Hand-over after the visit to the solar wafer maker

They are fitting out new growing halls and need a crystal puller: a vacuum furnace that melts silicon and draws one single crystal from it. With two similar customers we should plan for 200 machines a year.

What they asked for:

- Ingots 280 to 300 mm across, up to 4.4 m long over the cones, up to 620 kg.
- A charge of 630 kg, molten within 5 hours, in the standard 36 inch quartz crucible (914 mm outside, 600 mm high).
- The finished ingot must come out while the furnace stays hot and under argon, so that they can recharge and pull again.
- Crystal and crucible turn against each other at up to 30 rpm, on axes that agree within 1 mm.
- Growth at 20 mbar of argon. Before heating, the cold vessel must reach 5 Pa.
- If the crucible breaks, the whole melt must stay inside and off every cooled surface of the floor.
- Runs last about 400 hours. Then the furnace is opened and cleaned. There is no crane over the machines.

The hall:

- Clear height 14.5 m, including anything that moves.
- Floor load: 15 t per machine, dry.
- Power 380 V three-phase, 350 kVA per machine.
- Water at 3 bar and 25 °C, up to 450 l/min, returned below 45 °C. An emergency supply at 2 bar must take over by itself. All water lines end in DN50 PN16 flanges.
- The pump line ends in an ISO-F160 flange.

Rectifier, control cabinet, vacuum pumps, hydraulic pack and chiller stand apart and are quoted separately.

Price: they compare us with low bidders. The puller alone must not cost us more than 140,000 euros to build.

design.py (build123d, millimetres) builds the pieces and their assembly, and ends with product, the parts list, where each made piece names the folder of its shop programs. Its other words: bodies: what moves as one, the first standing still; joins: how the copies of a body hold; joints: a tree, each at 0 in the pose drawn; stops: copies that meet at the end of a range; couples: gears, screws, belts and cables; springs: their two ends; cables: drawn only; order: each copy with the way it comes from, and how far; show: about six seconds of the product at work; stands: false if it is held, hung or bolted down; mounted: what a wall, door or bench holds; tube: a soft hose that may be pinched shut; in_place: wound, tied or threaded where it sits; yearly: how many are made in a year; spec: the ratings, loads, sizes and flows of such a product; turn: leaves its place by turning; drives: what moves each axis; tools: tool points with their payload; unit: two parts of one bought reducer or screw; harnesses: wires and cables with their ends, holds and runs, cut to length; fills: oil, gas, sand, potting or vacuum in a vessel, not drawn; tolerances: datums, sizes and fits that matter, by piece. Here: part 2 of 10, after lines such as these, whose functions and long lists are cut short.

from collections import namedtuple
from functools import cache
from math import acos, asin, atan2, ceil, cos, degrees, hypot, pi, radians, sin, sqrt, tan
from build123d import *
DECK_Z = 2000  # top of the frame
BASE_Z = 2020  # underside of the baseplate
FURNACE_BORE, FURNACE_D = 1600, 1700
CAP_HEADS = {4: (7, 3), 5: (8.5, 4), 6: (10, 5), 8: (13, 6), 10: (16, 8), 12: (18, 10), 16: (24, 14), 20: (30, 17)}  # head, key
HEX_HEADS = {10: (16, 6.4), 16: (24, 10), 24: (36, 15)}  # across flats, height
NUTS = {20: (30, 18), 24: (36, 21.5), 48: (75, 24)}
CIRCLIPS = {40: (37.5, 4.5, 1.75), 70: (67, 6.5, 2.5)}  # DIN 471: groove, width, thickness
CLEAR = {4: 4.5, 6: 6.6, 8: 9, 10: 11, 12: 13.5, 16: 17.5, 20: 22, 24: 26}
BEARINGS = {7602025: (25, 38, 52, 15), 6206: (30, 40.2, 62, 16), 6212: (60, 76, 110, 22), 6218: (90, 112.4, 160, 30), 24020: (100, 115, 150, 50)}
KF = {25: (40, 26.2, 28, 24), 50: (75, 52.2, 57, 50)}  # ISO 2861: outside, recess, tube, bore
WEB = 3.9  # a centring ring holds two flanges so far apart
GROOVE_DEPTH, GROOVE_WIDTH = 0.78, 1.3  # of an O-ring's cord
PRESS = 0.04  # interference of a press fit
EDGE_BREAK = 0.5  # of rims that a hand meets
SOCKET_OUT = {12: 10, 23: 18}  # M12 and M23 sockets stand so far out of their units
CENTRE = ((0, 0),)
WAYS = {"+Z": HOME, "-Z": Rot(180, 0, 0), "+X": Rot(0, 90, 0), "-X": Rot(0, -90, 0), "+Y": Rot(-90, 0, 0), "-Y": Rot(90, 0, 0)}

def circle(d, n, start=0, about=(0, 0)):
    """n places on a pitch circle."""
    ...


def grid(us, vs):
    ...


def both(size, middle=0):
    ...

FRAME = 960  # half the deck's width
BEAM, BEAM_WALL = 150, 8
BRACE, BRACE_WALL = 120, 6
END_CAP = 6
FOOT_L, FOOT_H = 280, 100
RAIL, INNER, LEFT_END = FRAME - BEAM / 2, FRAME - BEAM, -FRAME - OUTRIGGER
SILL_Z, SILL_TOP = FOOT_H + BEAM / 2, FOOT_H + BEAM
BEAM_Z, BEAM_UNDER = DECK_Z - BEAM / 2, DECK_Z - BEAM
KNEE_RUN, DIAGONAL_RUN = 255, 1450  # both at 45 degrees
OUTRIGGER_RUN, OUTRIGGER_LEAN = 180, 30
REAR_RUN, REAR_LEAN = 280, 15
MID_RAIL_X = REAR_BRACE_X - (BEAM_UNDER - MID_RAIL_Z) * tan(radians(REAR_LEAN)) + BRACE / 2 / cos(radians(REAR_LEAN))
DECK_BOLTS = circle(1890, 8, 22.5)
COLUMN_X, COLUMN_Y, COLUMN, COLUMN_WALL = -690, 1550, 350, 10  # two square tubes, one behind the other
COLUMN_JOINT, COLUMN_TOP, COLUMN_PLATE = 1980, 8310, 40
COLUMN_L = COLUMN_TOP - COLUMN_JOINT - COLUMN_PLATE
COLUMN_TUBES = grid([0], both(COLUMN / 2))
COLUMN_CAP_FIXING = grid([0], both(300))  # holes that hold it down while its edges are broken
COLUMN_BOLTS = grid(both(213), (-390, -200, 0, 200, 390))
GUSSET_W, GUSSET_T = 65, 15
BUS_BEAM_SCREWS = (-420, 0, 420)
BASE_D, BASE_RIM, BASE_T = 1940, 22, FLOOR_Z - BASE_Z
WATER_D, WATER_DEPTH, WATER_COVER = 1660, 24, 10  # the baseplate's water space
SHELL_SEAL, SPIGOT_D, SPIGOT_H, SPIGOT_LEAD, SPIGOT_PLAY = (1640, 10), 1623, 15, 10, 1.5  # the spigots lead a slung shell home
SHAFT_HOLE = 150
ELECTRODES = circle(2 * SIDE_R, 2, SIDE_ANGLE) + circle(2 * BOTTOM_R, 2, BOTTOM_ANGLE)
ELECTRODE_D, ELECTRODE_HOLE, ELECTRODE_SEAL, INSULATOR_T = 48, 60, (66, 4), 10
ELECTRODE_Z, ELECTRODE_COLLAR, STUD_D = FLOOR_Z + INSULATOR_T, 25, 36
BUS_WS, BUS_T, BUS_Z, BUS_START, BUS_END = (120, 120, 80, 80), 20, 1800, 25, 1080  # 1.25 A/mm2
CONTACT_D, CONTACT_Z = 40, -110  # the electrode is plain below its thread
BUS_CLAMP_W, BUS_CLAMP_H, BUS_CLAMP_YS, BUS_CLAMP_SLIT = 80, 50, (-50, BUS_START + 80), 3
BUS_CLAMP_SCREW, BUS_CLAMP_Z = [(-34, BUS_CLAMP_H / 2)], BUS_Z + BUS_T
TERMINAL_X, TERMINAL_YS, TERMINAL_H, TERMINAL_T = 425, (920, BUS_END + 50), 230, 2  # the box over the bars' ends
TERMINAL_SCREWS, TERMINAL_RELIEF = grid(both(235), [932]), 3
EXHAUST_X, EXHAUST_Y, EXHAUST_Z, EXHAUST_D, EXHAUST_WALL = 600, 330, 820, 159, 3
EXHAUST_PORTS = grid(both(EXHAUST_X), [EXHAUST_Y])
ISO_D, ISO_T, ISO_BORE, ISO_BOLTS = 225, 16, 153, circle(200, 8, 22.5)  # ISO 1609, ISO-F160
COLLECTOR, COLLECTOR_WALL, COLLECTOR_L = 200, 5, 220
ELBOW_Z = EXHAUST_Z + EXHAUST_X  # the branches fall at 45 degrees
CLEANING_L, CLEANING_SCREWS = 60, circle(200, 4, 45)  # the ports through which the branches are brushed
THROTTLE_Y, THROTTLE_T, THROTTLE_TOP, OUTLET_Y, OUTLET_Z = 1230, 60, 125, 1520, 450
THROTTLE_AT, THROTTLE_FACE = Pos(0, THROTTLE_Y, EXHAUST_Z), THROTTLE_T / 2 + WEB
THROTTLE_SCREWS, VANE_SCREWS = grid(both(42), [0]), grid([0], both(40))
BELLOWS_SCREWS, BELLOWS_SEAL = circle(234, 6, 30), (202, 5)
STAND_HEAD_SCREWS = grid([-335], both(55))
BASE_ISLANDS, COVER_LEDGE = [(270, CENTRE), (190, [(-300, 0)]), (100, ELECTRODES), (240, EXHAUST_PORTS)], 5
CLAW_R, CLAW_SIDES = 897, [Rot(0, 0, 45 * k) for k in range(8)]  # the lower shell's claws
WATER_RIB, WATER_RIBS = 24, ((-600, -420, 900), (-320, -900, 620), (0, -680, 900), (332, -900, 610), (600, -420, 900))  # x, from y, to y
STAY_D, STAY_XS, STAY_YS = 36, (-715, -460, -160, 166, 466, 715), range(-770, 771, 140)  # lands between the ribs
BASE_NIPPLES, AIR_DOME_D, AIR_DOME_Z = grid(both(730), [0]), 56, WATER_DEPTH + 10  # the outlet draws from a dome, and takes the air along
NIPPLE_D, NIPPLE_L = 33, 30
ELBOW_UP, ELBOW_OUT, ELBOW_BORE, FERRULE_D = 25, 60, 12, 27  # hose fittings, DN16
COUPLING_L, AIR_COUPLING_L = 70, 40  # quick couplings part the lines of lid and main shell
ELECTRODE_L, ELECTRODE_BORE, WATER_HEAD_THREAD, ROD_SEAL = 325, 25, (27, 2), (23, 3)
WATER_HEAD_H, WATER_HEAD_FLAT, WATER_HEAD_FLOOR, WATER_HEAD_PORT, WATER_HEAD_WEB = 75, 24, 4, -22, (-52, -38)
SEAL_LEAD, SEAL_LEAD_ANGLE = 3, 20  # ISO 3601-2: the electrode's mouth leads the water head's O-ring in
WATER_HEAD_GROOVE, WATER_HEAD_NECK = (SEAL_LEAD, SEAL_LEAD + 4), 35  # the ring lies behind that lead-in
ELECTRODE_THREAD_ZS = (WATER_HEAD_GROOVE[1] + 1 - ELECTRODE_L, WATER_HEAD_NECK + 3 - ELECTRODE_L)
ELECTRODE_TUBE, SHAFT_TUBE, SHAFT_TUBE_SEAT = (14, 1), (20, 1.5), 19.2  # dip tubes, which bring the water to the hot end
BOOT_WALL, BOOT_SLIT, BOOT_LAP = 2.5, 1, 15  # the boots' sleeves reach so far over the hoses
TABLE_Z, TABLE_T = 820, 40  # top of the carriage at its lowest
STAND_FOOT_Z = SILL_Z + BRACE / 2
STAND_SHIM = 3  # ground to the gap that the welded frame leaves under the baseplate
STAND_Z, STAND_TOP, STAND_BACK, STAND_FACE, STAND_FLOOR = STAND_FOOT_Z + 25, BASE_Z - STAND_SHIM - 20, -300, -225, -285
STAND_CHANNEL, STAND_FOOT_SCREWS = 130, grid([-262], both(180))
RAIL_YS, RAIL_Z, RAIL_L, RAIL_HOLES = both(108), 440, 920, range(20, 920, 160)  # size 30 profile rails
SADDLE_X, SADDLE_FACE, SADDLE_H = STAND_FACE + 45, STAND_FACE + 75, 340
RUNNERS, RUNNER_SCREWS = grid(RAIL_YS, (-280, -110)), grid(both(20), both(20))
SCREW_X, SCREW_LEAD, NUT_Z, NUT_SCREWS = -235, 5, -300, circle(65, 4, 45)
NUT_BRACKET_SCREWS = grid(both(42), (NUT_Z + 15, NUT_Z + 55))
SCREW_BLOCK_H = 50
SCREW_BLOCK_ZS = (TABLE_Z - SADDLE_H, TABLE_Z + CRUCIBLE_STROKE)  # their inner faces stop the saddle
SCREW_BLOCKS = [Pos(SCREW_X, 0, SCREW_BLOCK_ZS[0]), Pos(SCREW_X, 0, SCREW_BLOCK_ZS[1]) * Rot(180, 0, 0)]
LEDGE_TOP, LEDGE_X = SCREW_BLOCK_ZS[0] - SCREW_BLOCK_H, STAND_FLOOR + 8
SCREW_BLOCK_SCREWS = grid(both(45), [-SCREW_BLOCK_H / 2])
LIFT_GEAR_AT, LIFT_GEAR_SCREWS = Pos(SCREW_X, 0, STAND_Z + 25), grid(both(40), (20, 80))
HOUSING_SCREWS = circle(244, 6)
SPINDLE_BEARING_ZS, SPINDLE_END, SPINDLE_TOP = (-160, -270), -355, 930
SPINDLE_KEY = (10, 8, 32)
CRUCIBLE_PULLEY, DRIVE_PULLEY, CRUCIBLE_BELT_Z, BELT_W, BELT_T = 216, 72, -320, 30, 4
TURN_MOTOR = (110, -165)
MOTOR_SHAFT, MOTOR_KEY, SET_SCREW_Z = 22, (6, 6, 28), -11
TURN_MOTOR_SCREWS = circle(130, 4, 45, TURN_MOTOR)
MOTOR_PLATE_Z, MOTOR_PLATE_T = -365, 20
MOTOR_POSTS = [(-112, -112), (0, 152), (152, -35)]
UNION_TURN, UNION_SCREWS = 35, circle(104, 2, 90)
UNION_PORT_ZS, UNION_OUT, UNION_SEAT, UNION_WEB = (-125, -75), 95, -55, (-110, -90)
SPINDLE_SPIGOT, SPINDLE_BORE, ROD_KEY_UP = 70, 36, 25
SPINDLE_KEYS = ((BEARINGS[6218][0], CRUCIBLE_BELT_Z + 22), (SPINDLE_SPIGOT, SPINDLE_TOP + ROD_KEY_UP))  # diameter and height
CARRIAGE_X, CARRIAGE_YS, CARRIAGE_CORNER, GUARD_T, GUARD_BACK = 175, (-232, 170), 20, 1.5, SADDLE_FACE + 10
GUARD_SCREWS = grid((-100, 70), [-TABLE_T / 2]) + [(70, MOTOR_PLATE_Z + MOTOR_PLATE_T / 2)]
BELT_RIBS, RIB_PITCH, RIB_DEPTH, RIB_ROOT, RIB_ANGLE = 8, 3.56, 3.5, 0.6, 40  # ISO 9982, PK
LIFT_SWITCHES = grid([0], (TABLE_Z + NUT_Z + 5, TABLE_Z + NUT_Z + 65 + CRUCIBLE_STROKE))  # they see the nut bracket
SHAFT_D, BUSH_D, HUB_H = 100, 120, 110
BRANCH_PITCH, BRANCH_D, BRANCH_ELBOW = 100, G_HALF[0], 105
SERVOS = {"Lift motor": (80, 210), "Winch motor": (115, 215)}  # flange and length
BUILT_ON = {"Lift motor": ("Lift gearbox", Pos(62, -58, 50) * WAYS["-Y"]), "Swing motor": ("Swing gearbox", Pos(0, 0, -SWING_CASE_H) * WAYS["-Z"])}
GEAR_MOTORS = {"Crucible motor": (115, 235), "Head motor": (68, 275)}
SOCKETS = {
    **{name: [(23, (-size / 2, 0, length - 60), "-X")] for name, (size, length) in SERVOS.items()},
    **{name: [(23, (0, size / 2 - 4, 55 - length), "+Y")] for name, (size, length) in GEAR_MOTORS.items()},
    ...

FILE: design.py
# ---- Features: each adds to, or cuts from, the part that is being built


def prism(sketch, a, b, axis="Z", mode=Mode.ADD):
    """Extrudes a sketch from a to b along an axis. It is drawn in (y, z) for X, (x, z) for Y and (x, y) for Z."""
    plane = {"X": Plane.YZ.offset(a), "Y": Plane.XZ.offset(-b), "Z": Plane.XY.offset(a)}[axis]
    extrude(plane * sketch, b - a, dir=plane.z_dir, mode=mode)


def outline(*corners):
    """A polygon; a third number rounds that corner."""
    points = [c[:2] for c in corners]
    clockwise = sum(p[0] * q[1] - q[0] * p[1] for p, q in zip(points, points[1:] + points[:1])) < 0
    with BuildSketch(mode=Mode.PRIVATE) as sketch:
        Polygon(*(points[::-1] if clockwise else points), align=None)
        for u, v, radius in (c for c in corners if len(c) == 3):
            fillet(sketch.vertices().sort_by_distance((u, v, 0))[0], radius)
    return sketch.sketch


def oblong(u0, u1, v0, v1, r=0):
    with BuildSketch(mode=Mode.PRIVATE) as sketch:
        with Locations(((u0 + u1) / 2, (v0 + v1) / 2)):
            Rectangle(u1 - u0, v1 - v0)
        if r:
            fillet(sketch.vertices(), r)
    return sketch.sketch


def wrapped(*circles, grow=0):
    """The outline that a belt takes round circles (u, v, r), listed anticlockwise."""
    circles = [(Vector(u, v), r + grow) for u, v, r in circles]
    pairs = list(zip(circles, circles[1:] + circles[:1]))
    normals = [degrees(atan2((q - p).Y, (q - p).X) - acos((r - s) / (q - p).length)) for (p, r), (q, s) in pairs]
    with BuildSketch(mode=Mode.PRIVATE) as sketch:
        with BuildLine():
            for k, ((p, r), (q, s)) in enumerate(pairs):
                CenterArc(p, r, normals[k - 1], (normals[k] - normals[k - 1]) % 360)
                Line(p + polar(r, normals[k]), q + polar(s, normals[k]))
        make_face()
    return sketch.sketch


def block(x0, x1, y0, y1, z0, z1, r=0, mode=Mode.ADD):
    prism(oblong(x0, x1, y0, y1, r), z0, z1, mode=mode)


def pocket(x0, x1, y0, y1, z0, z1, r=0):
    block(x0, x1, y0, y1, z0, z1, r, Mode.SUBTRACT)


def boss(d, a, b, at=CENTRE, axis="Z", mode=Mode.ADD):
    with BuildSketch(mode=Mode.PRIVATE) as sketch:
        with Locations(*at):
            Circle(d / 2)
    prism(sketch.sketch, a, b, axis, mode)


def bore(d, a, b, at=CENTRE, axis="Z"):
    boss(d, a, b, at, axis, Mode.SUBTRACT)


def hexagon(flats, a, b, mode=Mode.ADD):
    prism(outline(*circle(flats / cos(radians(30)), 6)), a, b, mode=mode)


def turned(*profile, mode=Mode.ADD):
    """Revolves a profile of (r, z) about z."""
    revolve(Plane.XZ * outline(*profile), Axis.Z, mode=mode)


def ring(outside, inside, a, b, mode=Mode.ADD):
    turned((inside / 2, a), (outside / 2, a), (outside / 2, b), (inside / 2, b), mode=mode)


def break_rims(part, *rims):
    """Chamfers the round edges at (r, z)."""
    rounds = part.edges().filter_by(GeomType.CIRCLE)
    chamfer([rounds.sort_by_distance((r, 0, z))[0] for r, z in rims], EDGE_BREAK)


def ball(d, z, mode=Mode.ADD):
    with Locations((0, 0, z)):
        Sphere(d / 2, mode=mode)


def groove_plan(seal, at=CENTRE):
    inside, cord = seal
    with BuildSketch(mode=Mode.PRIVATE) as sketch, Locations(*at):
        Circle(inside / 2 + GROOVE_WIDTH * cord)
        Circle(inside / 2, mode=Mode.SUBTRACT)
    return sketch.sketch


def groove(seal, z, facing=1, at=CENTRE):
    """The groove for an O-ring (bore, cord) in the face at z, which looks up (1) or down (-1). The ring hugs the vacuum side."""
    prism(groove_plan(seal, at), *sorted((z, z - facing * GROOVE_DEPTH * seal[1])), mode=Mode.SUBTRACT)


def dovetail_section(seal, z):
    middle, bed, mouth, foot = sum(seal) / 2, z - GROOVE_DEPTH * seal[1], 0.43 * seal[1], 0.9 * seal[1]
    return (middle - foot, bed), (middle + foot, bed), (middle + mouth, z), (middle - mouth, z)


def dovetail(seal, z):
    """A groove that keeps its O-ring when what shuts on it lifts off."""
    turned(*dovetail_section(seal, z), mode=Mode.SUBTRACT)


def bore_groove(seal, z):
    """The groove in a bore for an O-ring that seals on a shaft."""
    inside, cord = seal
    ring(inside + 1.7 * cord, inside - 1, *both(cord / 2 + 0.2, z), mode=Mode.SUBTRACT)


def bearing_seat(number, a, b):
    bore(BEARINGS[number][2] - PRESS / 2, a, b)


def undercut(d, pitch):
    """Lets a stud that points down from z = 0 screw home to its shoulder, DIN 76."""
    ring(d, d - 1.5 * pitch, -2.5 * pitch, 0, Mode.SUBTRACT)


def key_outline(key, z):
    width, _, length = key
    return wrapped(*[(0, end, width / 2) for end in both((length - width) / 2, z)])


def key_bed(d, key):
    return d / 2 - 0.6 * key[1]


def key_seat(d, key, z):
    """The seat in a shaft, on its +x side, for a parallel key (width, height, length) whose middle is at z."""
    prism(key_outline(key, z), key_bed(d, key), d, "X", Mode.SUBTRACT)


def keyway_reach(d, key):
    return d / 2 + 0.4 * key[1] + 0.2


def keyway(d, key, a, b):
    pocket(0, keyway_reach(d, key), *both(key[0] / 2), a, b)


def mitred(size, length, start, end):
    """Saws a bar that lies along z at 0 and at length; a mitre moves the cut by its tangent times x."""
    a, b = size * tan(radians(start)), size * tan(radians(end))
    prism(outline((-size, -a), (size, a), (size, length + b), (-size, length - b)), -size, size, "Y", Mode.INTERSECT)


def hollow_section(w, h, wall, length, start=0, end=0, corner=None):
    """Rectangular tube along z."""
    over, corner = 2 * w if start or end else 0, corner or 2 * wall
    block(*both(w / 2), *both(h / 2), -over, length + over, corner)
    pocket(*both(w / 2 - wall), *both(h / 2 - wall), -over, length + over, corner - wall)
    if over:
        mitred(w / 2 + 1, length, start, end)


def pipe(d, wall, length, start=0, end=0):
    over = d if start or end else 0
    ring(d, d - 2 * wall, -over, length + over)
    if over:
        mitred(d / 2 + 1, length, start, end)


def slanted_hole(place, sketch, a, b):
    """Cuts a sketch from a to b along the z of a place."""
    plane = Plane(place).offset(a)
    extrude(plane * sketch, b - a, dir=plane.z_dir, mode=Mode.SUBTRACT)


def disc(d):
    with BuildSketch(mode=Mode.PRIVATE) as sketch:
        Circle(d / 2)
    return sketch.sketch


def spur_teeth(module, teeth, backlash):
    """Involute teeth of 20 degrees, the first on +x."""
    pitch = module * teeth / 2
    base, root, tip = pitch * cos(radians(20)), pitch - 1.25 * module, pitch + module
    involute = lambda r: tan(acos(base / r)) - acos(base / r)
    half = lambda r: degrees((pi * module / 2 - backlash) / (2 * pitch) + involute(pitch) - involute(r))
    flank = max(base, root + 0.4 * module)
    radii, foot = [flank + (tip - flank) * (k / 5) ** 1.5 for k in range(6)], half(flank) + degrees(0.35 * module / root)
    with BuildSketch(mode=Mode.PRIVATE) as sketch:
        with BuildLine():
            for angle in (360 * k / teeth for k in range(teeth)):
                for side in (-1, 1):
                    RadiusArc(polar(root, angle + side * foot), polar(flank, angle + side * half(flank)), -side * module / 2)
                    Spline(*[polar(r, angle + side * half(r)) for r in radii])
                CenterArc((0, 0), tip, angle - half(tip), 2 * half(tip))
                CenterArc((0, 0), root, angle + foot, 360 / teeth - 2 * foot)
        make_face()
    return sketch.sketch


def kf_flange(size, z):
    """An ISO 2861 clamp flange that looks up from z."""
    outside, recess, tube, inside = KF[size]
    back = z - 3 - (outside - tube) / 2 * tan(radians(15))
    turned((inside / 2, back), (tube / 2, back), (outside / 2, z - 3), (outside / 2, z), (recess / 2, z), (recess / 2, z - 2.5),
        (inside / 2, z - 2.5))


def hose_elbow(z):
    """Turns a passage on the z axis toward +y, where the hose is crimped on."""
    boss(24, z - 22, z + 13)
    boss(20, 0, ELBOW_OUT, [(0, z)], "Y")
    boss(FERRULE_D, ELBOW_OUT - 35, ELBOW_OUT, [(0, z)], "Y")
    bore(ELBOW_BORE, -12, z + 7)
    bore(ELBOW_BORE, 0, ELBOW_OUT, [(0, z)], "Y")


def grease_way(r):
    """Takes a grease nipple on the -x side of a bush's housing."""
    bore(6, -r, 12 - r, [(0, HUB_H / 2)], "X")
    bore(5, -r, 0, [(0, HUB_H / 2)], "X")


def shell_spigot(z):
    r, inside = SPIGOT_D / 2, FURNACE_BORE / 2
    turned((inside, z), (r, z), (r, z + SPIGOT_H - SPIGOT_LEAD), (r - SPIGOT_LEAD * tan(radians(30)), z + SPIGOT_H), (inside, z + SPIGOT_H))


def sockets(unit):
    for d, foot, way in SOCKETS[unit]:
        with Locations(Pos(*foot) * WAYS[way] * Pos(0, 0, SOCKET_OUT[d])):
            Cylinder(d / 2, SOCKET_OUT[d] + 4, align=(Align.CENTER, Align.CENTER, Align.MAX))


# ---- Standard parts


@cache
def make_cap_screw(d, length):
    head, key = CAP_HEADS[d]
    with BuildPart() as part:
        turned((0, -length), (d / 2, -length), (d / 2, 0), (head / 2, 0), (head / 2, d), (0, d))
        hexagon(key, 0.45 * d, d, Mode.SUBTRACT)
    return part.part


@cache
def make_hex_bolt(d, length):
    flats, height = HEX_HEADS[d]
    with BuildPart() as part:
        boss(d, -length, 0)
        hexagon(flats, 0, height)
    return part.part


def make_set_screw(d, length):
    with BuildPart() as part:
        boss(d, -length, 0)
        hexagon(d / 2, -0.6 * d, 0, Mode.SUBTRACT)
    return part.part


@cache
def make_nut(d):
    flats, height = NUTS[d]
    with BuildPart() as part:
        hexagon(flats, 0, height)
        bore(d, 0, height)
    return part.part


def make_dowel(d, length):
    with BuildPart() as part:
        boss(d, 0, length)
        chamfer(part.edges().filter_by(GeomType.CIRCLE), d / 10)
    return part.part


def make_key(d, key):
    """DIN 6885 A, as it lies in a shaft of diameter d."""
    width, height, length = key
    with BuildPart() as part:
        prism(wrapped(*[(0, end, width / 2) for end in both((length - width) / 2)]), d / 2 - 0.6 * height, d / 2 + 0.4 * height, "X")
    return part.part


def make_o_ring(inside, cord):
    with BuildPart() as part:
        Torus((inside + cord) / 2, cord / 2)
    return part.part


def make_sleeve(outside, inside, length):
    with BuildPart() as part:
        ring(outside, inside, 0, length)
    return part.part


def make_pipe(d, wall, length, start=0, end=0):
    with BuildPart() as part:
        pipe(d, wall, length, start, end)
    return part.part


def make_inner_ring(number):
    inside, shoulder, _, width = BEARINGS[number]
    return make_sleeve(shoulder, inside, width)


def make_outer_ring(number):
    _, shoulder, outside, width = BEARINGS[number]
    return make_sleeve(outside, shoulder + 0.1, width)


def make_lock_nut(d, outside, width):
    with BuildPart() as part:
        ring(outside, d, 0, width)
        with PolarLocations(outside / 2, 4):
            Box(7, 8, 2 * width, mode=Mode.SUBTRACT)
    return part.part


def make_circlip(d):
    """DIN 471."""
    seat, width, thickness = CIRCLIPS[d]
    lugs = grid([seat / 2 + width - 0.75], both(5.5))
    with BuildPart() as part:
        ring(seat + 2 * width, seat, 0, thickness)
        boss(7, 0, thickness, lugs)
        bore(2.5, 0, thickness, lugs)
        pocket(0, d, -1.5, 1.5, 0, thickness)
    return part.part


def make_grease_nipple():
    """DIN 71412 A, M6."""
    with BuildPart() as part:
        turned((0, -5.5), (3, -5.5), (3, 3), (2.2, 7), (3.25, 8.5), (2, 10.5), (0, 10.5))
        hexagon(7, 0, 3)
    return part.part


def make_proximity_switch():
    """Its lock nut bears at z = 0."""
    with BuildPart() as part:
        boss(12, -21, 29)
        hexagon(17, 0, 4)
        sockets("Proximity switch")
    return part.part


def make_drum_switch():
    """Its collar is one with its case, and presses an O-ring into the pot's wall"""
    with BuildPart() as part:
        boss(12, -21, 29)
        boss(25, 0, 2)
        hexagon(17, 2, 8)
        sockets("Drum switch")
    return part.part


def make_hose_elbow():
    with BuildPart() as part:
        boss(BRANCH_D, -12, 0)
        hexagon(27, 0, 9)
        hose_elbow(ELBOW_UP)
    return part.part


def coupling_body(d, a, b, passage):
    """A plug and its socket, coupled, with the sleeve that releases them."""
    length = b - a
    boss(0.7 * d, a, b)
    boss(d, a + 0.3 * length, a + 0.7 * length)
    for z in (a, b - 0.15 * length):
        hexagon(round(0.85 * d), z, z + 0.15 * length)
    bore(passage, -12, b)


def make_water_coupling():
    with BuildPart() as part:
        boss(BRANCH_D, -12, 0)
        boss(22, COUPLING_L, COUPLING_L + 5)
        coupling_body(32, 0, COUPLING_L, ELBOW_BORE)
        hose_elbow(COUPLING_L + ELBOW_UP)
    return part.part


def air_coupling():
    with BuildPart() as part:
        coupling_body(18, 0, AIR_COUPLING_L, 6)
    return part.part


def make_kf_ring(size):
    """Centring ring with its O-ring, as squeezed."""
    _, recess, _, inside = KF[size]
    with BuildPart() as part:
        ring(recess - 0.2, inside, -2, WEB + 2)
        ring(recess + 12, inside, 0, WEB)
    return part.part


def make_kf_cap(size, d=0, height=0):
    """What closes a clamp flange at z = 0: a blank, or a gauge or valve with a body of that size."""
    outside, recess, tube, _ = KF[size]
    back = WEB + 3 + (outside - tube) / 2 * tan(radians(15))
    with BuildPart() as part:
        turned((0, WEB + 2.5), (recess / 2, WEB + 2.5), (recess / 2, WEB), (outside / 2, WEB), (outside / 2, WEB + 3), (tube / 2, back), (0, back))
        if d:
            boss(tube, back, 16)
            boss(d, 16, height)
    return part.part


def make_vacuum_gauge():
    with BuildPart() as part:
        add(make_kf_cap(50, 66, 45))
        sockets("Vacuum gauge")
    return part.part


def make_kf_clamp(size):
    """One half of the clamp, with the lugs of its hinge and its wing screw."""
    outside, _, tube, _ = KF[size]
    root, lip = outside / 2 + 2, tube / 2 + 1.5
    flank = lambda r: 4.92 + (outside / 2 - r) * tan(radians(15))
    section = outline((lip, -10), (root + 7, -10), (root + 7, 10), (lip, 10), (lip, flank(lip)), (root, flank(root)), (root, -flank(root)),
        (lip, -flank(lip)))
    with BuildPart() as part:
        revolve(Plane.XZ.rotated((0, 0, 2)) * section, Axis.Z, 176)
        with Locations(*grid(both(root + 9), [4.5])):
            Box(12, 6, 14)
    return part.part


# ---- Frame and column


def make_foot():
    with BuildPart() as part:
        block(*both(FOOT_L / 2), -BEAM / 2, BEAM / 2 + 60, 0, FOOT_H, 10)
        bore(24, 0, FOOT_H, [(0, BEAM / 2 + 28)])  # for an M20 anchor
    return part.part


def make_sill():
    with BuildPart() as part:
        hollow_section(BEAM, BEAM, BEAM_WALL, FRAME - LEFT_END - 2 * END_CAP)
    return part.part


def make_front_beam():
    with BuildPart() as part:
        hollow_section(BEAM, BEAM, BEAM_WALL, 2 * (FRAME - END_CAP))
    return part.part


def make_rear_beam():
    with BuildPart() as part:
        add(make_sill())
        bore(8, 0, BEAM, [(0, x - LEFT_END - END_CAP) for x in BUS_BEAM_SCREWS], "X")
        bore(6, 0, BEAM, [(y - RAIL, x - LEFT_END - END_CAP) for x, y in TERMINAL_SCREWS], "X")
    return part.part


def make_beam_cap():
    with BuildPart() as part:
        block(*both(BEAM / 2), *both(BEAM / 2), 0, END_CAP, 2 * BEAM_WALL)
    return part.part


def make_side_rail():
    with BuildPart() as part:
        hollow_section(BEAM, BEAM, BEAM_WALL, 2 * INNER)
    return part.part


def make_drive_rail():
    with BuildPart() as part:
        hollow_section(BRACE, BRACE, BRACE_WALL, 2 * INNER)
    return part.part


def make_post():
    with BuildPart() as part:
        hollow_section(BEAM, BEAM, BEAM_WALL, BEAM_UNDER - SILL_TOP)
    return part.part


def brace(run, lean):
    """A brace from a level face to an upright one that lies run away."""
    with BuildPart() as part:
        hollow_section(BRACE, BRACE, BRACE_WALL, run / sin(radians(lean)), lean, lean - 90)
    return part.part


def make_knee():
    return brace(KNEE_RUN, 45)


def make_diagonal():
    return brace(DIAGONAL_RUN, 45)


def make_outrigger_brace():
    return brace(OUTRIGGER_RUN, OUTRIGGER_LEAN)


def make_rear_brace():
    return brace(REAR_RUN, REAR_LEAN)


def make_mid_rail():
    with BuildPart() as part:
        hollow_section(BEAM, BEAM, BEAM_WALL, INNER - MID_RAIL_X, -REAR_LEAN)
    return part.part


def make_deck_gusset():
    leg = 450
    with BuildPart() as part:
        prism(outline((20, 0), (leg, 0), (leg, 20), (20, leg), (0, leg), (0, 20)), 0, 12)
    return part.part


def make_deck_pad():
    with BuildPart() as part:
        block(-35, 35, -35, 35, 0, BASE_Z - DECK_Z, 6)
        bore(16, 0, BASE_Z - DECK_Z)
    return part.part


def make_column_flange():
    with BuildPart() as part:
        block(*both(COLUMN / 2 + 75), *both(COLUMN + 80), 0, COLUMN_PLATE, 15)
        bore(CLEAR[24], 0, COLUMN_PLATE, COLUMN_BOLTS)
        bore(240, 0, COLUMN_PLATE, COLUMN_TUBES)  # the tubes are painted inside through these
    return part.part


def make_pedestal_tube():
    with BuildPart() as part:
        hollow_section(COLUMN, COLUMN, COLUMN_WALL, COLUMN_JOINT - 2 * COLUMN_PLATE)
    return part.part


def make_pedestal_tie():
    with BuildPart() as part:
        hollow_section(BRACE, BRACE, BRACE_WALL, COLUMN_Y - COLUMN - FRAME)
    return part.part


def make_column_tube():
    with BuildPart() as part:
        hollow_section(COLUMN, COLUMN, COLUMN_WALL, COLUMN_L)
        bore(50, -COLUMN, 0, [(0, COLUMN_L - 330)], "X")  # vents the tube, and takes a bar when the column is raised
    return part.part


def make_column_cap():
    with BuildPart() as part:
        block(-COLUMN / 2 - 75, COLUMN / 2, -COLUMN, COLUMN + 80, 0, 20, 15)
        bore(60, 0, 20, COLUMN_TUBES)  # for lifting toggles
        bore(CLEAR[8], 0, 20, COLUMN_CAP_FIXING)
    return part.part


def gusset(height):
    with BuildPart() as part:
        prism(outline((0, 0), (GUSSET_W, 0), (GUSSET_W, 15), (12, height), (0, height)), *both(GUSSET_T / 2))
    return part.part


def make_foot_gusset():
    return gusset(260)


def make_head_gusset():
    return gusset(140)


# ---- Baseplate, electrodes and exhaust


def in_open_water(places, margin):
    """Those that lie so far from the water space's edge, its islands and its nipples."""
    obstacles = [(d, at) for d, ats in (*BASE_ISLANDS, (NIPPLE_D, BASE_NIPPLES)) for at in ats]
    return [(x, y) for x, y in places
            if hypot(x, y) < WATER_D / 2 - margin and all(hypot(x - u, y - v) > d / 2 + margin for d, (u, v) in obstacles)]


def stays():
    return in_open_water(grid(STAY_XS, STAY_YS), STAY_D / 2 + COVER_LEDGE + 20)


def plug_welds():
    """They tie the cover to the stays and ribs against 4 bar of water."""
    return stays() + in_open_water([(x, y) for x, start, end in WATER_RIBS for y in STAY_YS if start + WATER_RIB < y < end - WATER_RIB], 30)


def water_channel():
    """Winds from left to right between the ribs."""
    with BuildSketch(mode=Mode.PRIVATE) as sketch:
        Circle(WATER_D / 2)
        for d, places in BASE_ISLANDS:
            with Locations(*places):
                Circle(d / 2 + COVER_LEDGE, mode=Mode.SUBTRACT)
        with Locations(*stays()):
            Circle(STAY_D / 2, mode=Mode.SUBTRACT)
        for x, start, end in WATER_RIBS:
            add(oblong(*both(WATER_RIB / 2, x), start, end), mode=Mode.SUBTRACT)
        flanks = [side for x, _, _ in WATER_RIBS for side in both(WATER_RIB / 2, x)]
        fillet([corner for corner in sketch.vertices() if round(corner.X, 3) in flanks], 10)
    return sketch.sketch


def cover_outline(gap=0):
    with BuildSketch(mode=Mode.PRIVATE) as sketch:
        Circle(WATER_D / 2 + COVER_LEDGE - gap)
        for d, places in BASE_ISLANDS:
            with Locations(*places):
                Circle(d / 2 + gap, mode=Mode.SUBTRACT)
    return sketch.sketch


def deck_slots():
    return [wrapped((x, y, CLEAR[16] / 2), (1.05 * x, 1.05 * y, CLEAR[16] / 2)) for x, y in DECK_BOLTS]


def baseplate_disc():
    rim, step = BASE_D / 2, 885
    with BuildPart() as part:
        turned((SHAFT_HOLE / 2, 0), (rim, 0), (rim, BASE_RIM), (step, BASE_RIM), (step, BASE_T), (SHAFT_HOLE / 2, BASE_T))
        break_rims(part, (rim, 0), (rim, BASE_RIM), (step, BASE_T))
        shell_spigot(BASE_T)
        groove(SHELL_SEAL, BASE_T)
    return part.part


def make_baseplate():
    with BuildPart() as part:
        add(baseplate_disc())
        prism(cover_outline(), 0, WATER_COVER, mode=Mode.SUBTRACT)
        prism(water_channel(), WATER_COVER, WATER_DEPTH, mode=Mode.SUBTRACT)
        bore(AIR_DOME_D, WATER_DEPTH, AIR_DOME_Z, BASE_NIPPLES[1:])
        groove(ELECTRODE_SEAL, BASE_T, at=ELECTRODES)
        bore(ELECTRODE_HOLE, 0, BASE_T, ELECTRODES)
        bore(ISO_BORE, 0, BASE_T, EXHAUST_PORTS)
        bore(10, 0, 22, [(x + u, y + v) for x, y in EXHAUST_PORTS for u, v in ISO_BOLTS])
        bore(8, 0, 20, BELLOWS_SCREWS)
        bore(12, 0, BASE_RIM, circle(2 * CLAW_R, len(CLAW_SIDES)))
        bore(16, 0, 30, STAND_HEAD_SCREWS)
        for slot in deck_slots():
            prism(slot, 0, BASE_RIM, mode=Mode.SUBTRACT)
    return part.part


def make_baseplate_cover():
    with BuildPart() as part:
        prism(cover_outline(0.25), 0, WATER_COVER)
        bore(NIPPLE_D, 0, WATER_COVER, BASE_NIPPLES)
        bore(18, 0, WATER_COVER, plug_welds())
    return part.part


def make_water_nipple():
    """Weld-in socket, tapped G1/2"""
    with BuildPart() as part:
        ring(NIPPLE_D, BRANCH_D, 0, NIPPLE_L)
        chamfer(part.edges().filter_by(GeomType.CIRCLE).sort_by(SortBy.RADIUS)[-2:], 1)
    return part.part


def make_electrode_bush():
    with BuildPart() as part:
        ring(90, ELECTRODE_D + 0.2, 0, INSULATOR_T)
        ring(ELECTRODE_HOLE - 0.2, ELECTRODE_D + 0.2, 1 - BASE_T, 0)
        groove(ELECTRODE_SEAL, INSULATOR_T)
    return part.part


def make_electrode():
    contact, shank, stud, top = CONTACT_D / 2, ELECTRODE_D / 2, STUD_D / 2, ELECTRODE_COLLAR + 50
    seat = ROD_SEAL[0] / 2 + GROOVE_DEPTH * ROD_SEAL[1]
    lip = seat + SEAL_LEAD * tan(radians(SEAL_LEAD_ANGLE))
    with BuildPart() as part:
        turned((0, -ELECTRODE_L), (contact - 1, -ELECTRODE_L), (contact, 1 - ELECTRODE_L), (contact, CONTACT_Z), (shank, CONTACT_Z + 4),
               (shank, 0), (43, 0), (43, ELECTRODE_COLLAR), (stud, ELECTRODE_COLLAR), (stud, top - 3), (stud - 3, top), (0, top))
        ring(STUD_D, STUD_D - 6, ELECTRODE_COLLAR, ELECTRODE_COLLAR + 9, Mode.SUBTRACT)  # thread relief
        bore(ELECTRODE_BORE, -ELECTRODE_L, 5)  # cooling water
        bore(WATER_HEAD_THREAD[0], *ELECTRODE_THREAD_ZS)
        turned((0, -ELECTRODE_L), (lip, -ELECTRODE_L), (seat, SEAL_LEAD - ELECTRODE_L), (seat, ELECTRODE_THREAD_ZS[0]), (0, ELECTRODE_THREAD_ZS[0]),
               mode=Mode.SUBTRACT)  # for the water head's O-ring
    return part.part


def make_water_head():
    """Water enters below, rises in the dip tube, falls round it and leaves at the side"""
    neck = WATER_HEAD_THREAD[0] / 2
    with BuildPart() as part:
        turned((0, -WATER_HEAD_H), (28, -WATER_HEAD_H), (29, 1 - WATER_HEAD_H), (29, -1), (28, 0), (neck, 0),
               (neck, WATER_HEAD_NECK - 1.5), (neck - 1.5, WATER_HEAD_NECK), (0, WATER_HEAD_NECK))
        ring(2 * neck, ROD_SEAL[0], *WATER_HEAD_GROOVE, Mode.SUBTRACT)  # thread relief, in which the O-ring lies
        bore(19, WATER_HEAD_WEB[1], WATER_HEAD_NECK)
        bore(ELECTRODE_TUBE[0] + 0.1, *WATER_HEAD_WEB)
        bore(BRANCH_D, -WATER_HEAD_H, WATER_HEAD_WEB[0])
        pocket(WATER_HEAD_FLAT, 30, -30, 30, -WATER_HEAD_H, 0)
        bore(BRANCH_D, WATER_HEAD_FLOOR, WATER_HEAD_FLAT, [(0, WATER_HEAD_PORT)], "X")
        bore(16, 0, WATER_HEAD_FLOOR, [(0, WATER_HEAD_PORT)], "X")
    return part.part


def make_electrode_tube():
    return make_pipe(*ELECTRODE_TUBE, ELECTRODE_L - 10 - WATER_HEAD_WEB[0])


def boot_form(grow):
    """What a boot encloses: the electrode's end up to its clamp, the water head, and both elbows with their ferrules."""
    top, side, low = BUS_CLAMP_Z - ELECTRODE_Z + ELECTRODE_L, WATER_HEAD_FLAT + ELBOW_UP, -WATER_HEAD_H - ELBOW_UP
    neck, body, nut, shoulder, foot = CONTACT_D / 2 + grow, 30 + grow, 17 + grow, 1 + grow, -WATER_HEAD_H - 1 - grow
    with BuildPart(mode=Mode.PRIVATE) as form:
        turned((0, low - nut), (nut, low - nut, 1 + grow), (nut, foot), (body, foot, 1 + grow), (body, shoulder, 1 + grow), (neck, shoulder),
               (neck, top), (0, top))
        boss(2 * nut, 0, side + nut, [(0, WATER_HEAD_PORT)], "X")
        boss(FERRULE_D + 3 + 2 * grow, 0, ELBOW_OUT + BOOT_LAP, [(side, WATER_HEAD_PORT), (0, low)], "Y")
    return form.part


def make_electrode_boot():
    """Covers all that is live below the clamp. It is slit along the hoses' side, and springs shut round the fittings"""
    outside, inside, reach = boot_form(BOOT_WALL), boot_form(0), ELBOW_OUT + BOOT_LAP
    with BuildPart() as part:
        add(outside)
        add(inside, mode=Mode.SUBTRACT)
        pocket(*both(BOOT_SLIT / 2), 0, reach, -WATER_HEAD_H - ELBOW_UP, ELECTRODE_L)
        pocket(0, WATER_HEAD_FLAT + ELBOW_UP, 0, reach, *both(BOOT_SLIT / 2, WATER_HEAD_PORT))
    return part.part


def make_electrode_washer():
    """Its skirt covers the live nut and shank down to the clamp, and leaves room for a socket wrench"""
    skirt = BASE_Z - INSULATOR_T - BUS_CLAMP_Z - BUS_CLAMP_H - 5
    with BuildPart() as part:
        ring(130, ELECTRODE_D + 0.2, -skirt, INSULATOR_T)
        bore(116, -skirt, 0)
    return part.part


def make_bus_clamp():
    """Brazed onto its bar. Its screw closes it on the electrode, so that the current goes from copper to copper"""
    half, slit = BUS_CLAMP_W / 2, BUS_CLAMP_SLIT / 2
    with BuildPart() as part:
        block(-half, half, *BUS_CLAMP_YS, 0, BUS_CLAMP_H)
        bore(CONTACT_D, 0, BUS_CLAMP_H)
        pocket(-slit, slit, BUS_CLAMP_YS[0], 0, 0, BUS_CLAMP_H)
        bore(12, -half, -slit, BUS_CLAMP_SCREW, "X")
        bore(CLEAR[12], slit, half, BUS_CLAMP_SCREW, "X")
        bore(20, half / 2, half, BUS_CLAMP_SCREW, "X")
    return part.part


def bus_bar(electrode):
    """From an electrode's clamp to the terminal for the rectifier's cable. Epoxy insulates all but the terminal."""
    y = ELECTRODES[electrode][1]
    with BuildPart() as part:
        block(*both(BUS_WS[electrode] / 2), BUS_START, BUS_END - y, 0, BUS_T)
        bore(CLEAR[8], 0, BUS_T, [(0, RAIL - y)])
        bore(CLEAR[12], 0, BUS_T, grid(both(20), both(20, BUS_END - 40 - y)))
    return part.part


def make_long_side_bar():
    return bus_bar(0)


def make_short_side_bar():
    return bus_bar(1)


def make_short_bottom_bar():
    return bus_bar(2)


def make_long_bottom_bar():
    return bus_bar(3)


def make_bus_beam():
    height = BEAM_UNDER - BUS_Z - BUS_T
    with BuildPart() as part:
        block(-450, 450, -30, 30, 0, height)
        bore(CLEAR[8], 0, height, grid(BUS_BEAM_SCREWS, [0]))
        bore(8, 0, 25, [(x, 0) for x, _ in ELECTRODES])
    return part.part


def make_terminal_box():
    """Its sides and back are folded down from its roof. It is open below for the rectifier's cables."""
    x, (front, back), t, foot = TERMINAL_X, TERMINAL_YS, TERMINAL_T, -TERMINAL_H
    with BuildPart() as part:
        prism(outline((-x - t, foot), (-x - t, t, 2 * t), (x + t, t, 2 * t), (x + t, foot), (x, foot), (x, 0, t), (-x, 0, t), (-x, foot)),
              front, back - TERMINAL_RELIEF, "Y")
        prism(outline((front, t), (back + t, t, 2 * t), (back + t, foot), (back, foot), (back, 0, t), (front, 0)), *both(x - TERMINAL_RELIEF), "X")
        bore(CLEAR[6], 0, t, TERMINAL_SCREWS)
    return part.part


def make_exhaust_flange():
    """ISO-F160, its sealing face at z = 0."""
    with BuildPart() as part:
        ring(ISO_D, ISO_BORE, 0, ISO_T)
        bore(EXHAUST_D + 0.3, ISO_T / 2, ISO_T)
        bore(CLEAR[10], 0, ISO_T, ISO_BOLTS)
    return part.part


def make_cleaning_port():
    """Takes the centring ring of ISO 160 on its face at z = 0."""
    with BuildPart() as part:
        ring(ISO_BORE + 2 * COLLECTOR_WALL, ISO_BORE, -CLEANING_L, 0)
        ring(ISO_D, ISO_BORE, -ISO_T, 0)
        bore(10, -ISO_T, 0, CLEANING_SCREWS)
    return part.part


def make_cleaning_cover():
    with BuildPart() as part:
        boss(ISO_D, 0, ISO_T)
        bore(ISO_BORE, 0, 4.5)
        bore(CLEAR[10], 0, ISO_T, CLEANING_SCREWS)
    return part.part


def make_centring_ring():
    with BuildPart() as part:
        ring(ISO_BORE - 0.3, 149, -2, WEB + 2)
        ring(174, 149, 0, WEB)
    return part.part


def exhaust_pipe(length, start=0, end=0):
    return make_pipe(EXHAUST_D, EXHAUST_WALL, length, start, end)


def make_exhaust_drop():
    return exhaust_pipe(BASE_Z - WEB - ISO_T / 2 - ELBOW_Z, start=-22.5)


def make_exhaust_branch():
    return exhaust_pipe(EXHAUST_X * sqrt(2) - COLLECTOR / 2, end=22.5)

def make_exhaust_main():
    return exhaust_pipe(THROTTLE_Y - THROTTLE_FACE - ISO_T / 2 - EXHAUST_Y - COLLECTOR_L / 2 - END_CAP)


def make_exhaust_tail():
    return exhaust_pipe(OUTLET_Y - THROTTLE_Y - THROTTLE_FACE - ISO_T / 2, end=45)


def make_exhaust_outlet():
    return exhaust_pipe(EXHAUST_Z - OUTLET_Z - ISO_T / 2, end=45)


def make_collector():
    with BuildPart() as part:
        hollow_section(COLLECTOR, COLLECTOR, COLLECTOR_WALL, COLLECTOR_L)
        for axis in "XY":
            bore(ISO_BORE, *both(COLLECTOR), [(0, COLLECTOR_L / 2)], axis)
    return part.part


def make_collector_cap():
    with BuildPart() as part:
        block(*both(COLLECTOR / 2), *both(COLLECTOR / 2), 0, END_CAP, 10)
    return part.part


def make_collector_mouth():
    with BuildPart() as part:
        add(make_collector_cap())
        bore(ISO_BORE, 0, END_CAP)
    return part.part


def make_throttle_body():
    half = THROTTLE_T / 2
    with BuildSketch() as plan:
        Circle(ISO_D / 2)
        add(oblong(-55, 55, 0, THROTTLE_TOP))
        fillet(plan.vertices().group_by(Axis.Y)[-2], 12)
    with BuildPart() as part:
        prism(plan.sketch, -half, half, "Y")
        bore(ISO_BORE, -half, half, axis="Y")
        bore(16, -95, THROTTLE_TOP)
        bore_groove((16, 3), THROTTLE_TOP - 1.7)
        bore(10, -half, half, ISO_BOLTS, "Y")
        bore(6, THROTTLE_TOP - 20, THROTTLE_TOP, THROTTLE_SCREWS)
    return part.part


def make_throttle_spindle():
    with BuildPart() as part:
        boss(15.95, -95, THROTTLE_TOP + 20)
        pocket(1.5, 10, -10, 10, -75, 75)
        pocket(5, 10, -10, 10, THROTTLE_TOP + 2, THROTTLE_TOP + 20)  # the drive's flat
        bore(6, -10, 10, VANE_SCREWS, "X")
    return part.part


def make_throttle_vane():
    with BuildPart() as part:
        boss(150, 0, 3)
        bore(CLEAR[6], 0, 3, [(z, y) for y, z in VANE_SCREWS])
    return part.part


def make_throttle_motor():
    with BuildPart() as part:
        block(-52, 52, -30, 30, 0, 10, 6)
        block(-30, 30, -30, 30, 10, 130, 8)
        bore(28.1, 0, 30)
        bore(CLEAR[6], 0, 10, THROTTLE_SCREWS)
        sockets("Throttle motor")
    return part.part


def make_throttle_output():
    with BuildPart() as part:
        boss(28, 0.3, 30)  # its end keeps the spindle's O-ring in
        bore(15.95 - PRESS / 2, 0, 20)
        block(5, 9, -8, 8, 2, 20)
    return part.part


# ---- Crucible drive


def make_stand_foot():
    sole = STAND_FOOT_Z + BASE_Z - DECK_Z - STAND_Z
    with BuildPart() as part:
        block(STAND_BACK, STAND_FACE + 10, -205, 205, sole, 20, 8)
        bore(CLEAR[16], sole, 20, STAND_FOOT_SCREWS)
    return part.part


def stand_plate(thickness):
    with BuildPart() as part:
        block(STAND_BACK - 65, STAND_FACE, -150, 150, 0, thickness, 8)
        bore(CLEAR[16], 0, thickness, STAND_HEAD_SCREWS)
    return part.part


def make_stand_head():
    return stand_plate(BASE_Z - STAND_SHIM - STAND_TOP)


def make_stand_shim():
    return stand_plate(STAND_SHIM)


def stand_floor():
    """The floor of the channel, round the ledge on which the lower screw block bears the crucible's weight."""
    return oblong(*both(STAND_CHANNEL / 2), STAND_Z - 10, STAND_TOP + 30, 20) - oblong(-30, 30, LEDGE_TOP - 30, LEDGE_TOP, 4)


def make_stand():
    with BuildPart() as part:
        block(STAND_BACK, STAND_FACE, -150, 150, STAND_Z + 20, STAND_TOP)
        pocket(LEDGE_X, STAND_FACE, *both(STAND_CHANNEL / 2), STAND_Z, STAND_TOP)
        prism(stand_floor(), STAND_FLOOR, LEDGE_X, "X", Mode.SUBTRACT)
        bore(8, STAND_FACE - 22, STAND_FACE, grid(RAIL_YS, [RAIL_Z + z for z in RAIL_HOLES]), "X")
        for place in SCREW_BLOCKS:
            bore(10, STAND_BACK, STAND_FLOOR, [(y, (place * Pos(0, 0, z)).position.Z) for y, z in SCREW_BLOCK_SCREWS], "X")
        bore(CLEAR[8], STAND_BACK, STAND_FLOOR, [(y, LIFT_GEAR_AT.position.Z + z) for y, z in LIFT_GEAR_SCREWS], "X")
        bore(12, STAND_BACK, STAND_FLOOR, LIFT_SWITCHES, "X")
    return part.part


def rail_section(gap=0):
    side = [(0, 14), (9, 14), (13, 10), (17, 10), (21, 14), (26 + gap, 14)]
    return outline(*[(x, -y - gap) for x, y in side], *[(x, y + gap) for x, y in side[::-1]])


def make_profile_rail():
    with BuildPart() as part:
        prism(rail_section(), 0, RAIL_L)
        bore(CLEAR[8], 0, 26, grid([0], RAIL_HOLES), "X")
        bore(14, 14, 26, grid([0], RAIL_HOLES), "X")
    return part.part


def make_rail_block():
    with BuildPart() as part:
        block(6, 45, -30, 30, -48.5, 48.5)
        prism(rail_section(0.03), -50, 50, mode=Mode.SUBTRACT)
        bore(8, 33, 45, RUNNER_SCREWS, "X")
    return part.part


def make_screw_block():
    back, front = STAND_FLOOR - SCREW_X, SADDLE_X + 15 - SCREW_X
    with BuildPart() as part:
        block(back, front, -60, 60, -SCREW_BLOCK_H, 0)
        bore(44, -SCREW_BLOCK_H, 0)
        bearing_seat(7602025, -20, 0)
        bore(CLEAR[10], back, front, SCREW_BLOCK_SCREWS, "X")
        bore(18, back + 21, front, SCREW_BLOCK_SCREWS, "X")
    return part.part


def make_ball_screw():
    length = SCREW_BLOCK_ZS[1] - SCREW_BLOCK_ZS[0]
    with BuildPart() as part:
        boss(32, -5, length + 5)
        boss(25, -160, length + 22)
    return part.part


def make_ball_nut():
    with BuildPart() as part:
        ring(80, 32.1, -12, 0)
        ring(49.95, 32.1, 0, 45)
        bore(CLEAR[8], -12, 0, NUT_SCREWS)
    return part.part


def make_nut_bracket():
    face = SADDLE_X - SCREW_X
    with BuildPart() as part:
        block(-42, face, -56, 56, NUT_Z, NUT_Z + 70)
        bore(50, NUT_Z, NUT_Z + 70)
        bore(8, NUT_Z, NUT_Z + 18, NUT_SCREWS)
        bore(12, face - 32, face, NUT_BRACKET_SCREWS, "X")
    return part.part


def make_lift_gearbox():
    with BuildPart() as part:
        block(STAND_FLOOR - SCREW_X, 105, -58, 58, 0, 100, 8)
        bore(40.1, 10, 100)
        bore(8, -50, -35, LIFT_GEAR_SCREWS, "X")
        add(BUILT_ON["Lift motor"][1] * make_servo_motor("Lift motor"))
    return part.part


def make_servo_motor(name):
    """Stator, brake and encoder cap behind a flange at z = 0. One cable serves all three."""
    size, length = SERVOS[name]
    with BuildPart() as part:
        block(*both(size / 2), *both(size / 2), 0, 12, 6)
        block(*both(size / 2), *both(size / 2), 12, length - 35, size / 5)
        boss(size - 12, length - 35, length)
        sockets(name)
    return part.part


def make_saddle():
    with BuildPart() as part:
        block(SADDLE_X, SADDLE_FACE, -150, 150, -SADDLE_H, 0)
        bore(CLEAR[8], SADDLE_X, SADDLE_FACE, [(y + u, z + v) for y, z in RUNNERS for u, v in RUNNER_SCREWS], "X")
        bore(CLEAR[12], SADDLE_X, SADDLE_FACE, NUT_BRACKET_SCREWS, "X")
    return part.part


def carriage_corners(back, grow=0):
    front, rear = CARRIAGE_YS[0] - grow, CARRIAGE_YS[1] + grow
    return [(back, front), (CARRIAGE_X + grow, front, CARRIAGE_CORNER + grow), (CARRIAGE_X + grow, rear, CARRIAGE_CORNER + grow), (back, rear)]


def guard_threads(places):
    front, rear = CARRIAGE_YS
    bore(6, front, front + 18, places, "Y")
    bore(6, rear - 18, rear, places, "Y")


def make_table():
    with BuildPart() as part:
        prism(outline(*carriage_corners(SADDLE_FACE)), -TABLE_T, 0)
        bore(110, -TABLE_T, 0)
        bore(8, -20, 0, BELLOWS_SCREWS)
        bore(10, -TABLE_T, 22 - TABLE_T, HOUSING_SCREWS)
        bore(CLEAR[10], -TABLE_T, 0, MOTOR_POSTS)
        bore(18, -TABLE_T / 2, 0, MOTOR_POSTS)
        guard_threads(GUARD_SCREWS[:2])
    return part.part


def make_belt_guard():
    with BuildPart() as part:
        prism(outline(*carriage_corners(GUARD_BACK, GUARD_T)), MOTOR_PLATE_Z, 0)
        prism(outline(*carriage_corners(GUARD_BACK)), MOTOR_PLATE_Z, 0, mode=Mode.SUBTRACT)
        bore(CLEAR[6], *both(300), GUARD_SCREWS, "Y")
    return part.part


def make_table_cheek():
    with BuildPart() as part:
        prism(outline((0, 0), (120, 0), (120, 20), (20, 260), (0, 260)), -6, 6)
    return part.part


def make_spindle_housing():
    upper, lower = SPINDLE_BEARING_ZS
    width = BEARINGS[6218][3]
    with BuildPart() as part:
        ring(210, 145, lower, -TABLE_T)
        ring(270, 145, -TABLE_T - 20, -TABLE_T)
        bearing_seat(6218, upper, -TABLE_T)
        bearing_seat(6218, lower, lower + width)
        bore(170, -TABLE_T - 80, -TABLE_T)
        bore(CLEAR[10], -TABLE_T - 20, -TABLE_T, HOUSING_SCREWS)
    return part.part


def bearing_spacer(number, zs):
    """Stands between two inner rings, so that the nut clamps them to the shaft's shoulder and not through their balls"""
    inside, shoulder, _, width = BEARINGS[number]
    return make_sleeve(round(shoulder) - 4, inside + 0.1, abs(zs[1] - zs[0]) - width)


def make_spindle_spacer():
    return bearing_spacer(6218, SPINDLE_BEARING_ZS)


def make_crucible_shaft():
    journal, _, _, width = BEARINGS[6218]
    shoulder, spigot, top = SPINDLE_BEARING_ZS[0] + width, SPINDLE_SPIGOT / 2 - 0.05, SPINDLE_TOP + 90
    with BuildPart() as part:
        turned((0, SPINDLE_END), (journal / 2 - 2, SPINDLE_END), (journal / 2, SPINDLE_END + 2), (journal / 2, shoulder), (49, shoulder),
               (50, shoulder + 3), (50, SPINDLE_TOP), (spigot, SPINDLE_TOP), (spigot, top - 4), (spigot - 2, top), (0, top))
        bore(SPINDLE_BORE, SPINDLE_END, SPINDLE_TOP + 60)  # cooling water
        bore(40, SPINDLE_END, SPINDLE_END + 30)
        for d, z in SPINDLE_KEYS:
            key_seat(d, SPINDLE_KEY, z)
    return part.part


def make_shaft_tube():
    """Stands in the water union, and does not turn. The end of the shaft's bore keeps it from leaving its seat"""
    with BuildPart() as part:
        pipe(*SHAFT_TUBE, SPINDLE_TOP + 52 - MOTOR_PLATE_Z - UNION_WEB[0])
        ring(SHAFT_TUBE[0], SHAFT_TUBE_SEAT, 0, UNION_WEB[1] - UNION_WEB[0], Mode.SUBTRACT)  # ground, and pressed in up to its shoulder
    return part.part


def pulley(d):
    """A flanged rim for a ribbed belt that lies from z = 0 up."""
    r, mouth = d / 2, RIB_ROOT / 2 + RIB_DEPTH * tan(radians(RIB_ANGLE / 2))
    vees = [corner for z in belt_grooves()
            for corner in ((r, z - mouth), (r - RIB_DEPTH, z - RIB_ROOT / 2), (r - RIB_DEPTH, z + RIB_ROOT / 2), (r, z + mouth))]
    flange = r + 2.5
    turned((0, -5), (flange, -5), (flange, -1), (r, -1), *vees, (r, BELT_W + 1), (flange, BELT_W + 1), (flange, BELT_W + 5), (0, BELT_W + 5))


def belt_grooves():
    return [BELT_W / 2 + RIB_PITCH * (k - (BELT_RIBS - 1) / 2) for k in range(BELT_RIBS)]


def make_crucible_pulley():
    journal, top = BEARINGS[6218][0], SPINDLE_BEARING_ZS[1] - CRUCIBLE_BELT_Z
    with BuildPart() as part:
        pulley(CRUCIBLE_PULLEY)
        boss(110, 0, top)
        bore(journal + 0.1, -5, top)
        keyway(journal, SPINDLE_KEY, -5, top)
    return part.part


def make_drive_pulley():
    with BuildPart() as part:
        pulley(DRIVE_PULLEY)
        boss(44, SET_SCREW_Z - 6, 0)
        bore(MOTOR_SHAFT, SET_SCREW_Z - 6, BELT_W + 5)
        keyway(MOTOR_SHAFT, MOTOR_KEY, SET_SCREW_Z - 6, BELT_W + 5)
        bore(6, -DRIVE_PULLEY, 0, [(0, SET_SCREW_Z)], "X")
    return part.part


def make_belt(large, small, at):
    wheels = (0, 0, large / 2), (*at, small / 2)
    with BuildPart() as part:
        prism(wrapped(*wheels, grow=BELT_T), 0, BELT_W)
        prism(wrapped(*wheels), 0, BELT_W, mode=Mode.SUBTRACT)
    return part.part


def make_motor_post():
    length = -TABLE_T - MOTOR_PLATE_Z - MOTOR_PLATE_T
    with BuildPart() as part:
        boss(25, 0, length)
        bore(10, 0, 28)
        bore(10, length - 28, length)
    return part.part


def make_motor_plate():
    (front, rear), (u, v, _) = CARRIAGE_YS, Vector(TURN_MOTOR).normalized() * 4
    with BuildPart() as part:
        prism(outline((-140, -140, 20), (40, front, 20), (CARRIAGE_X, front, CARRIAGE_CORNER), (CARRIAGE_X, rear, CARRIAGE_CORNER),
                      (-60, rear, 30), (-140, 120, 30)), 0, MOTOR_PLATE_T)
        bore(94, 0, MOTOR_PLATE_T)
        bore(50, 0, MOTOR_PLATE_T, [TURN_MOTOR])
        bore(CLEAR[10], 0, MOTOR_PLATE_T, MOTOR_POSTS)
        for x, y in TURN_MOTOR_SCREWS:  # slots, to tension the belt
            prism(wrapped((x - u, y - v, CLEAR[8] / 2), (x + u, y + v, CLEAR[8] / 2)), 0, MOTOR_PLATE_T, mode=Mode.SUBTRACT)
        guard_threads([(x, z - MOTOR_PLATE_Z) for x, z in GUARD_SCREWS[2:]])
        bore(6, 0, MOTOR_PLATE_T, [Vector(at).rotate(Axis.Z, UNION_TURN) for at in UNION_SCREWS])
    return part.part


def make_gear_motor(name, bolt_circle, screw):
    """Planetary head and servo motor, hanging from a flange at z = 0."""
    size, length = GEAR_MOTORS[name]
    with BuildPart() as part:
        block(*both(size / 2), *both(size / 2), -20, 0, 8)
        boss(size - 6, -90, -20)
        block(*both(size / 2), *both(size / 2), -105, -90, 8)
        block(*both(size / 2 - 4), *both(size / 2 - 4), 30 - length, -105, size / 5)
        boss(size - 16, -length, 30 - length)
        bore(MOTOR_SHAFT + 0.1, -40, 0)
        bore(screw, -20, 0, circle(bolt_circle, 4, 45))
        sockets(name)
    return part.part


def make_motor_shaft(belt_z):
    with BuildPart() as part:
        boss(MOTOR_SHAFT, -40, belt_z + BELT_W + 5)
        key_seat(MOTOR_SHAFT, MOTOR_KEY, belt_z + BELT_W / 2)
    return part.part


def make_water_union():
    with BuildPart() as part:
        boss(122, -10, 0)
        boss(76, -150, -10)
        boss(FERRULE_D, 0, UNION_OUT, grid([0], UNION_PORT_ZS), "X")
        bore(44.1, UNION_SEAT, 0)
        bore(36, UNION_WEB[1], UNION_SEAT)
        bore(SHAFT_TUBE_SEAT - PRESS, *UNION_WEB)
        bore(16, -135, UNION_WEB[0])
        bore(ELBOW_BORE, 0, UNION_OUT, grid([0], UNION_PORT_ZS), "X")
        bore(CLEAR[6], -10, 0, UNION_SCREWS)
    return part.part
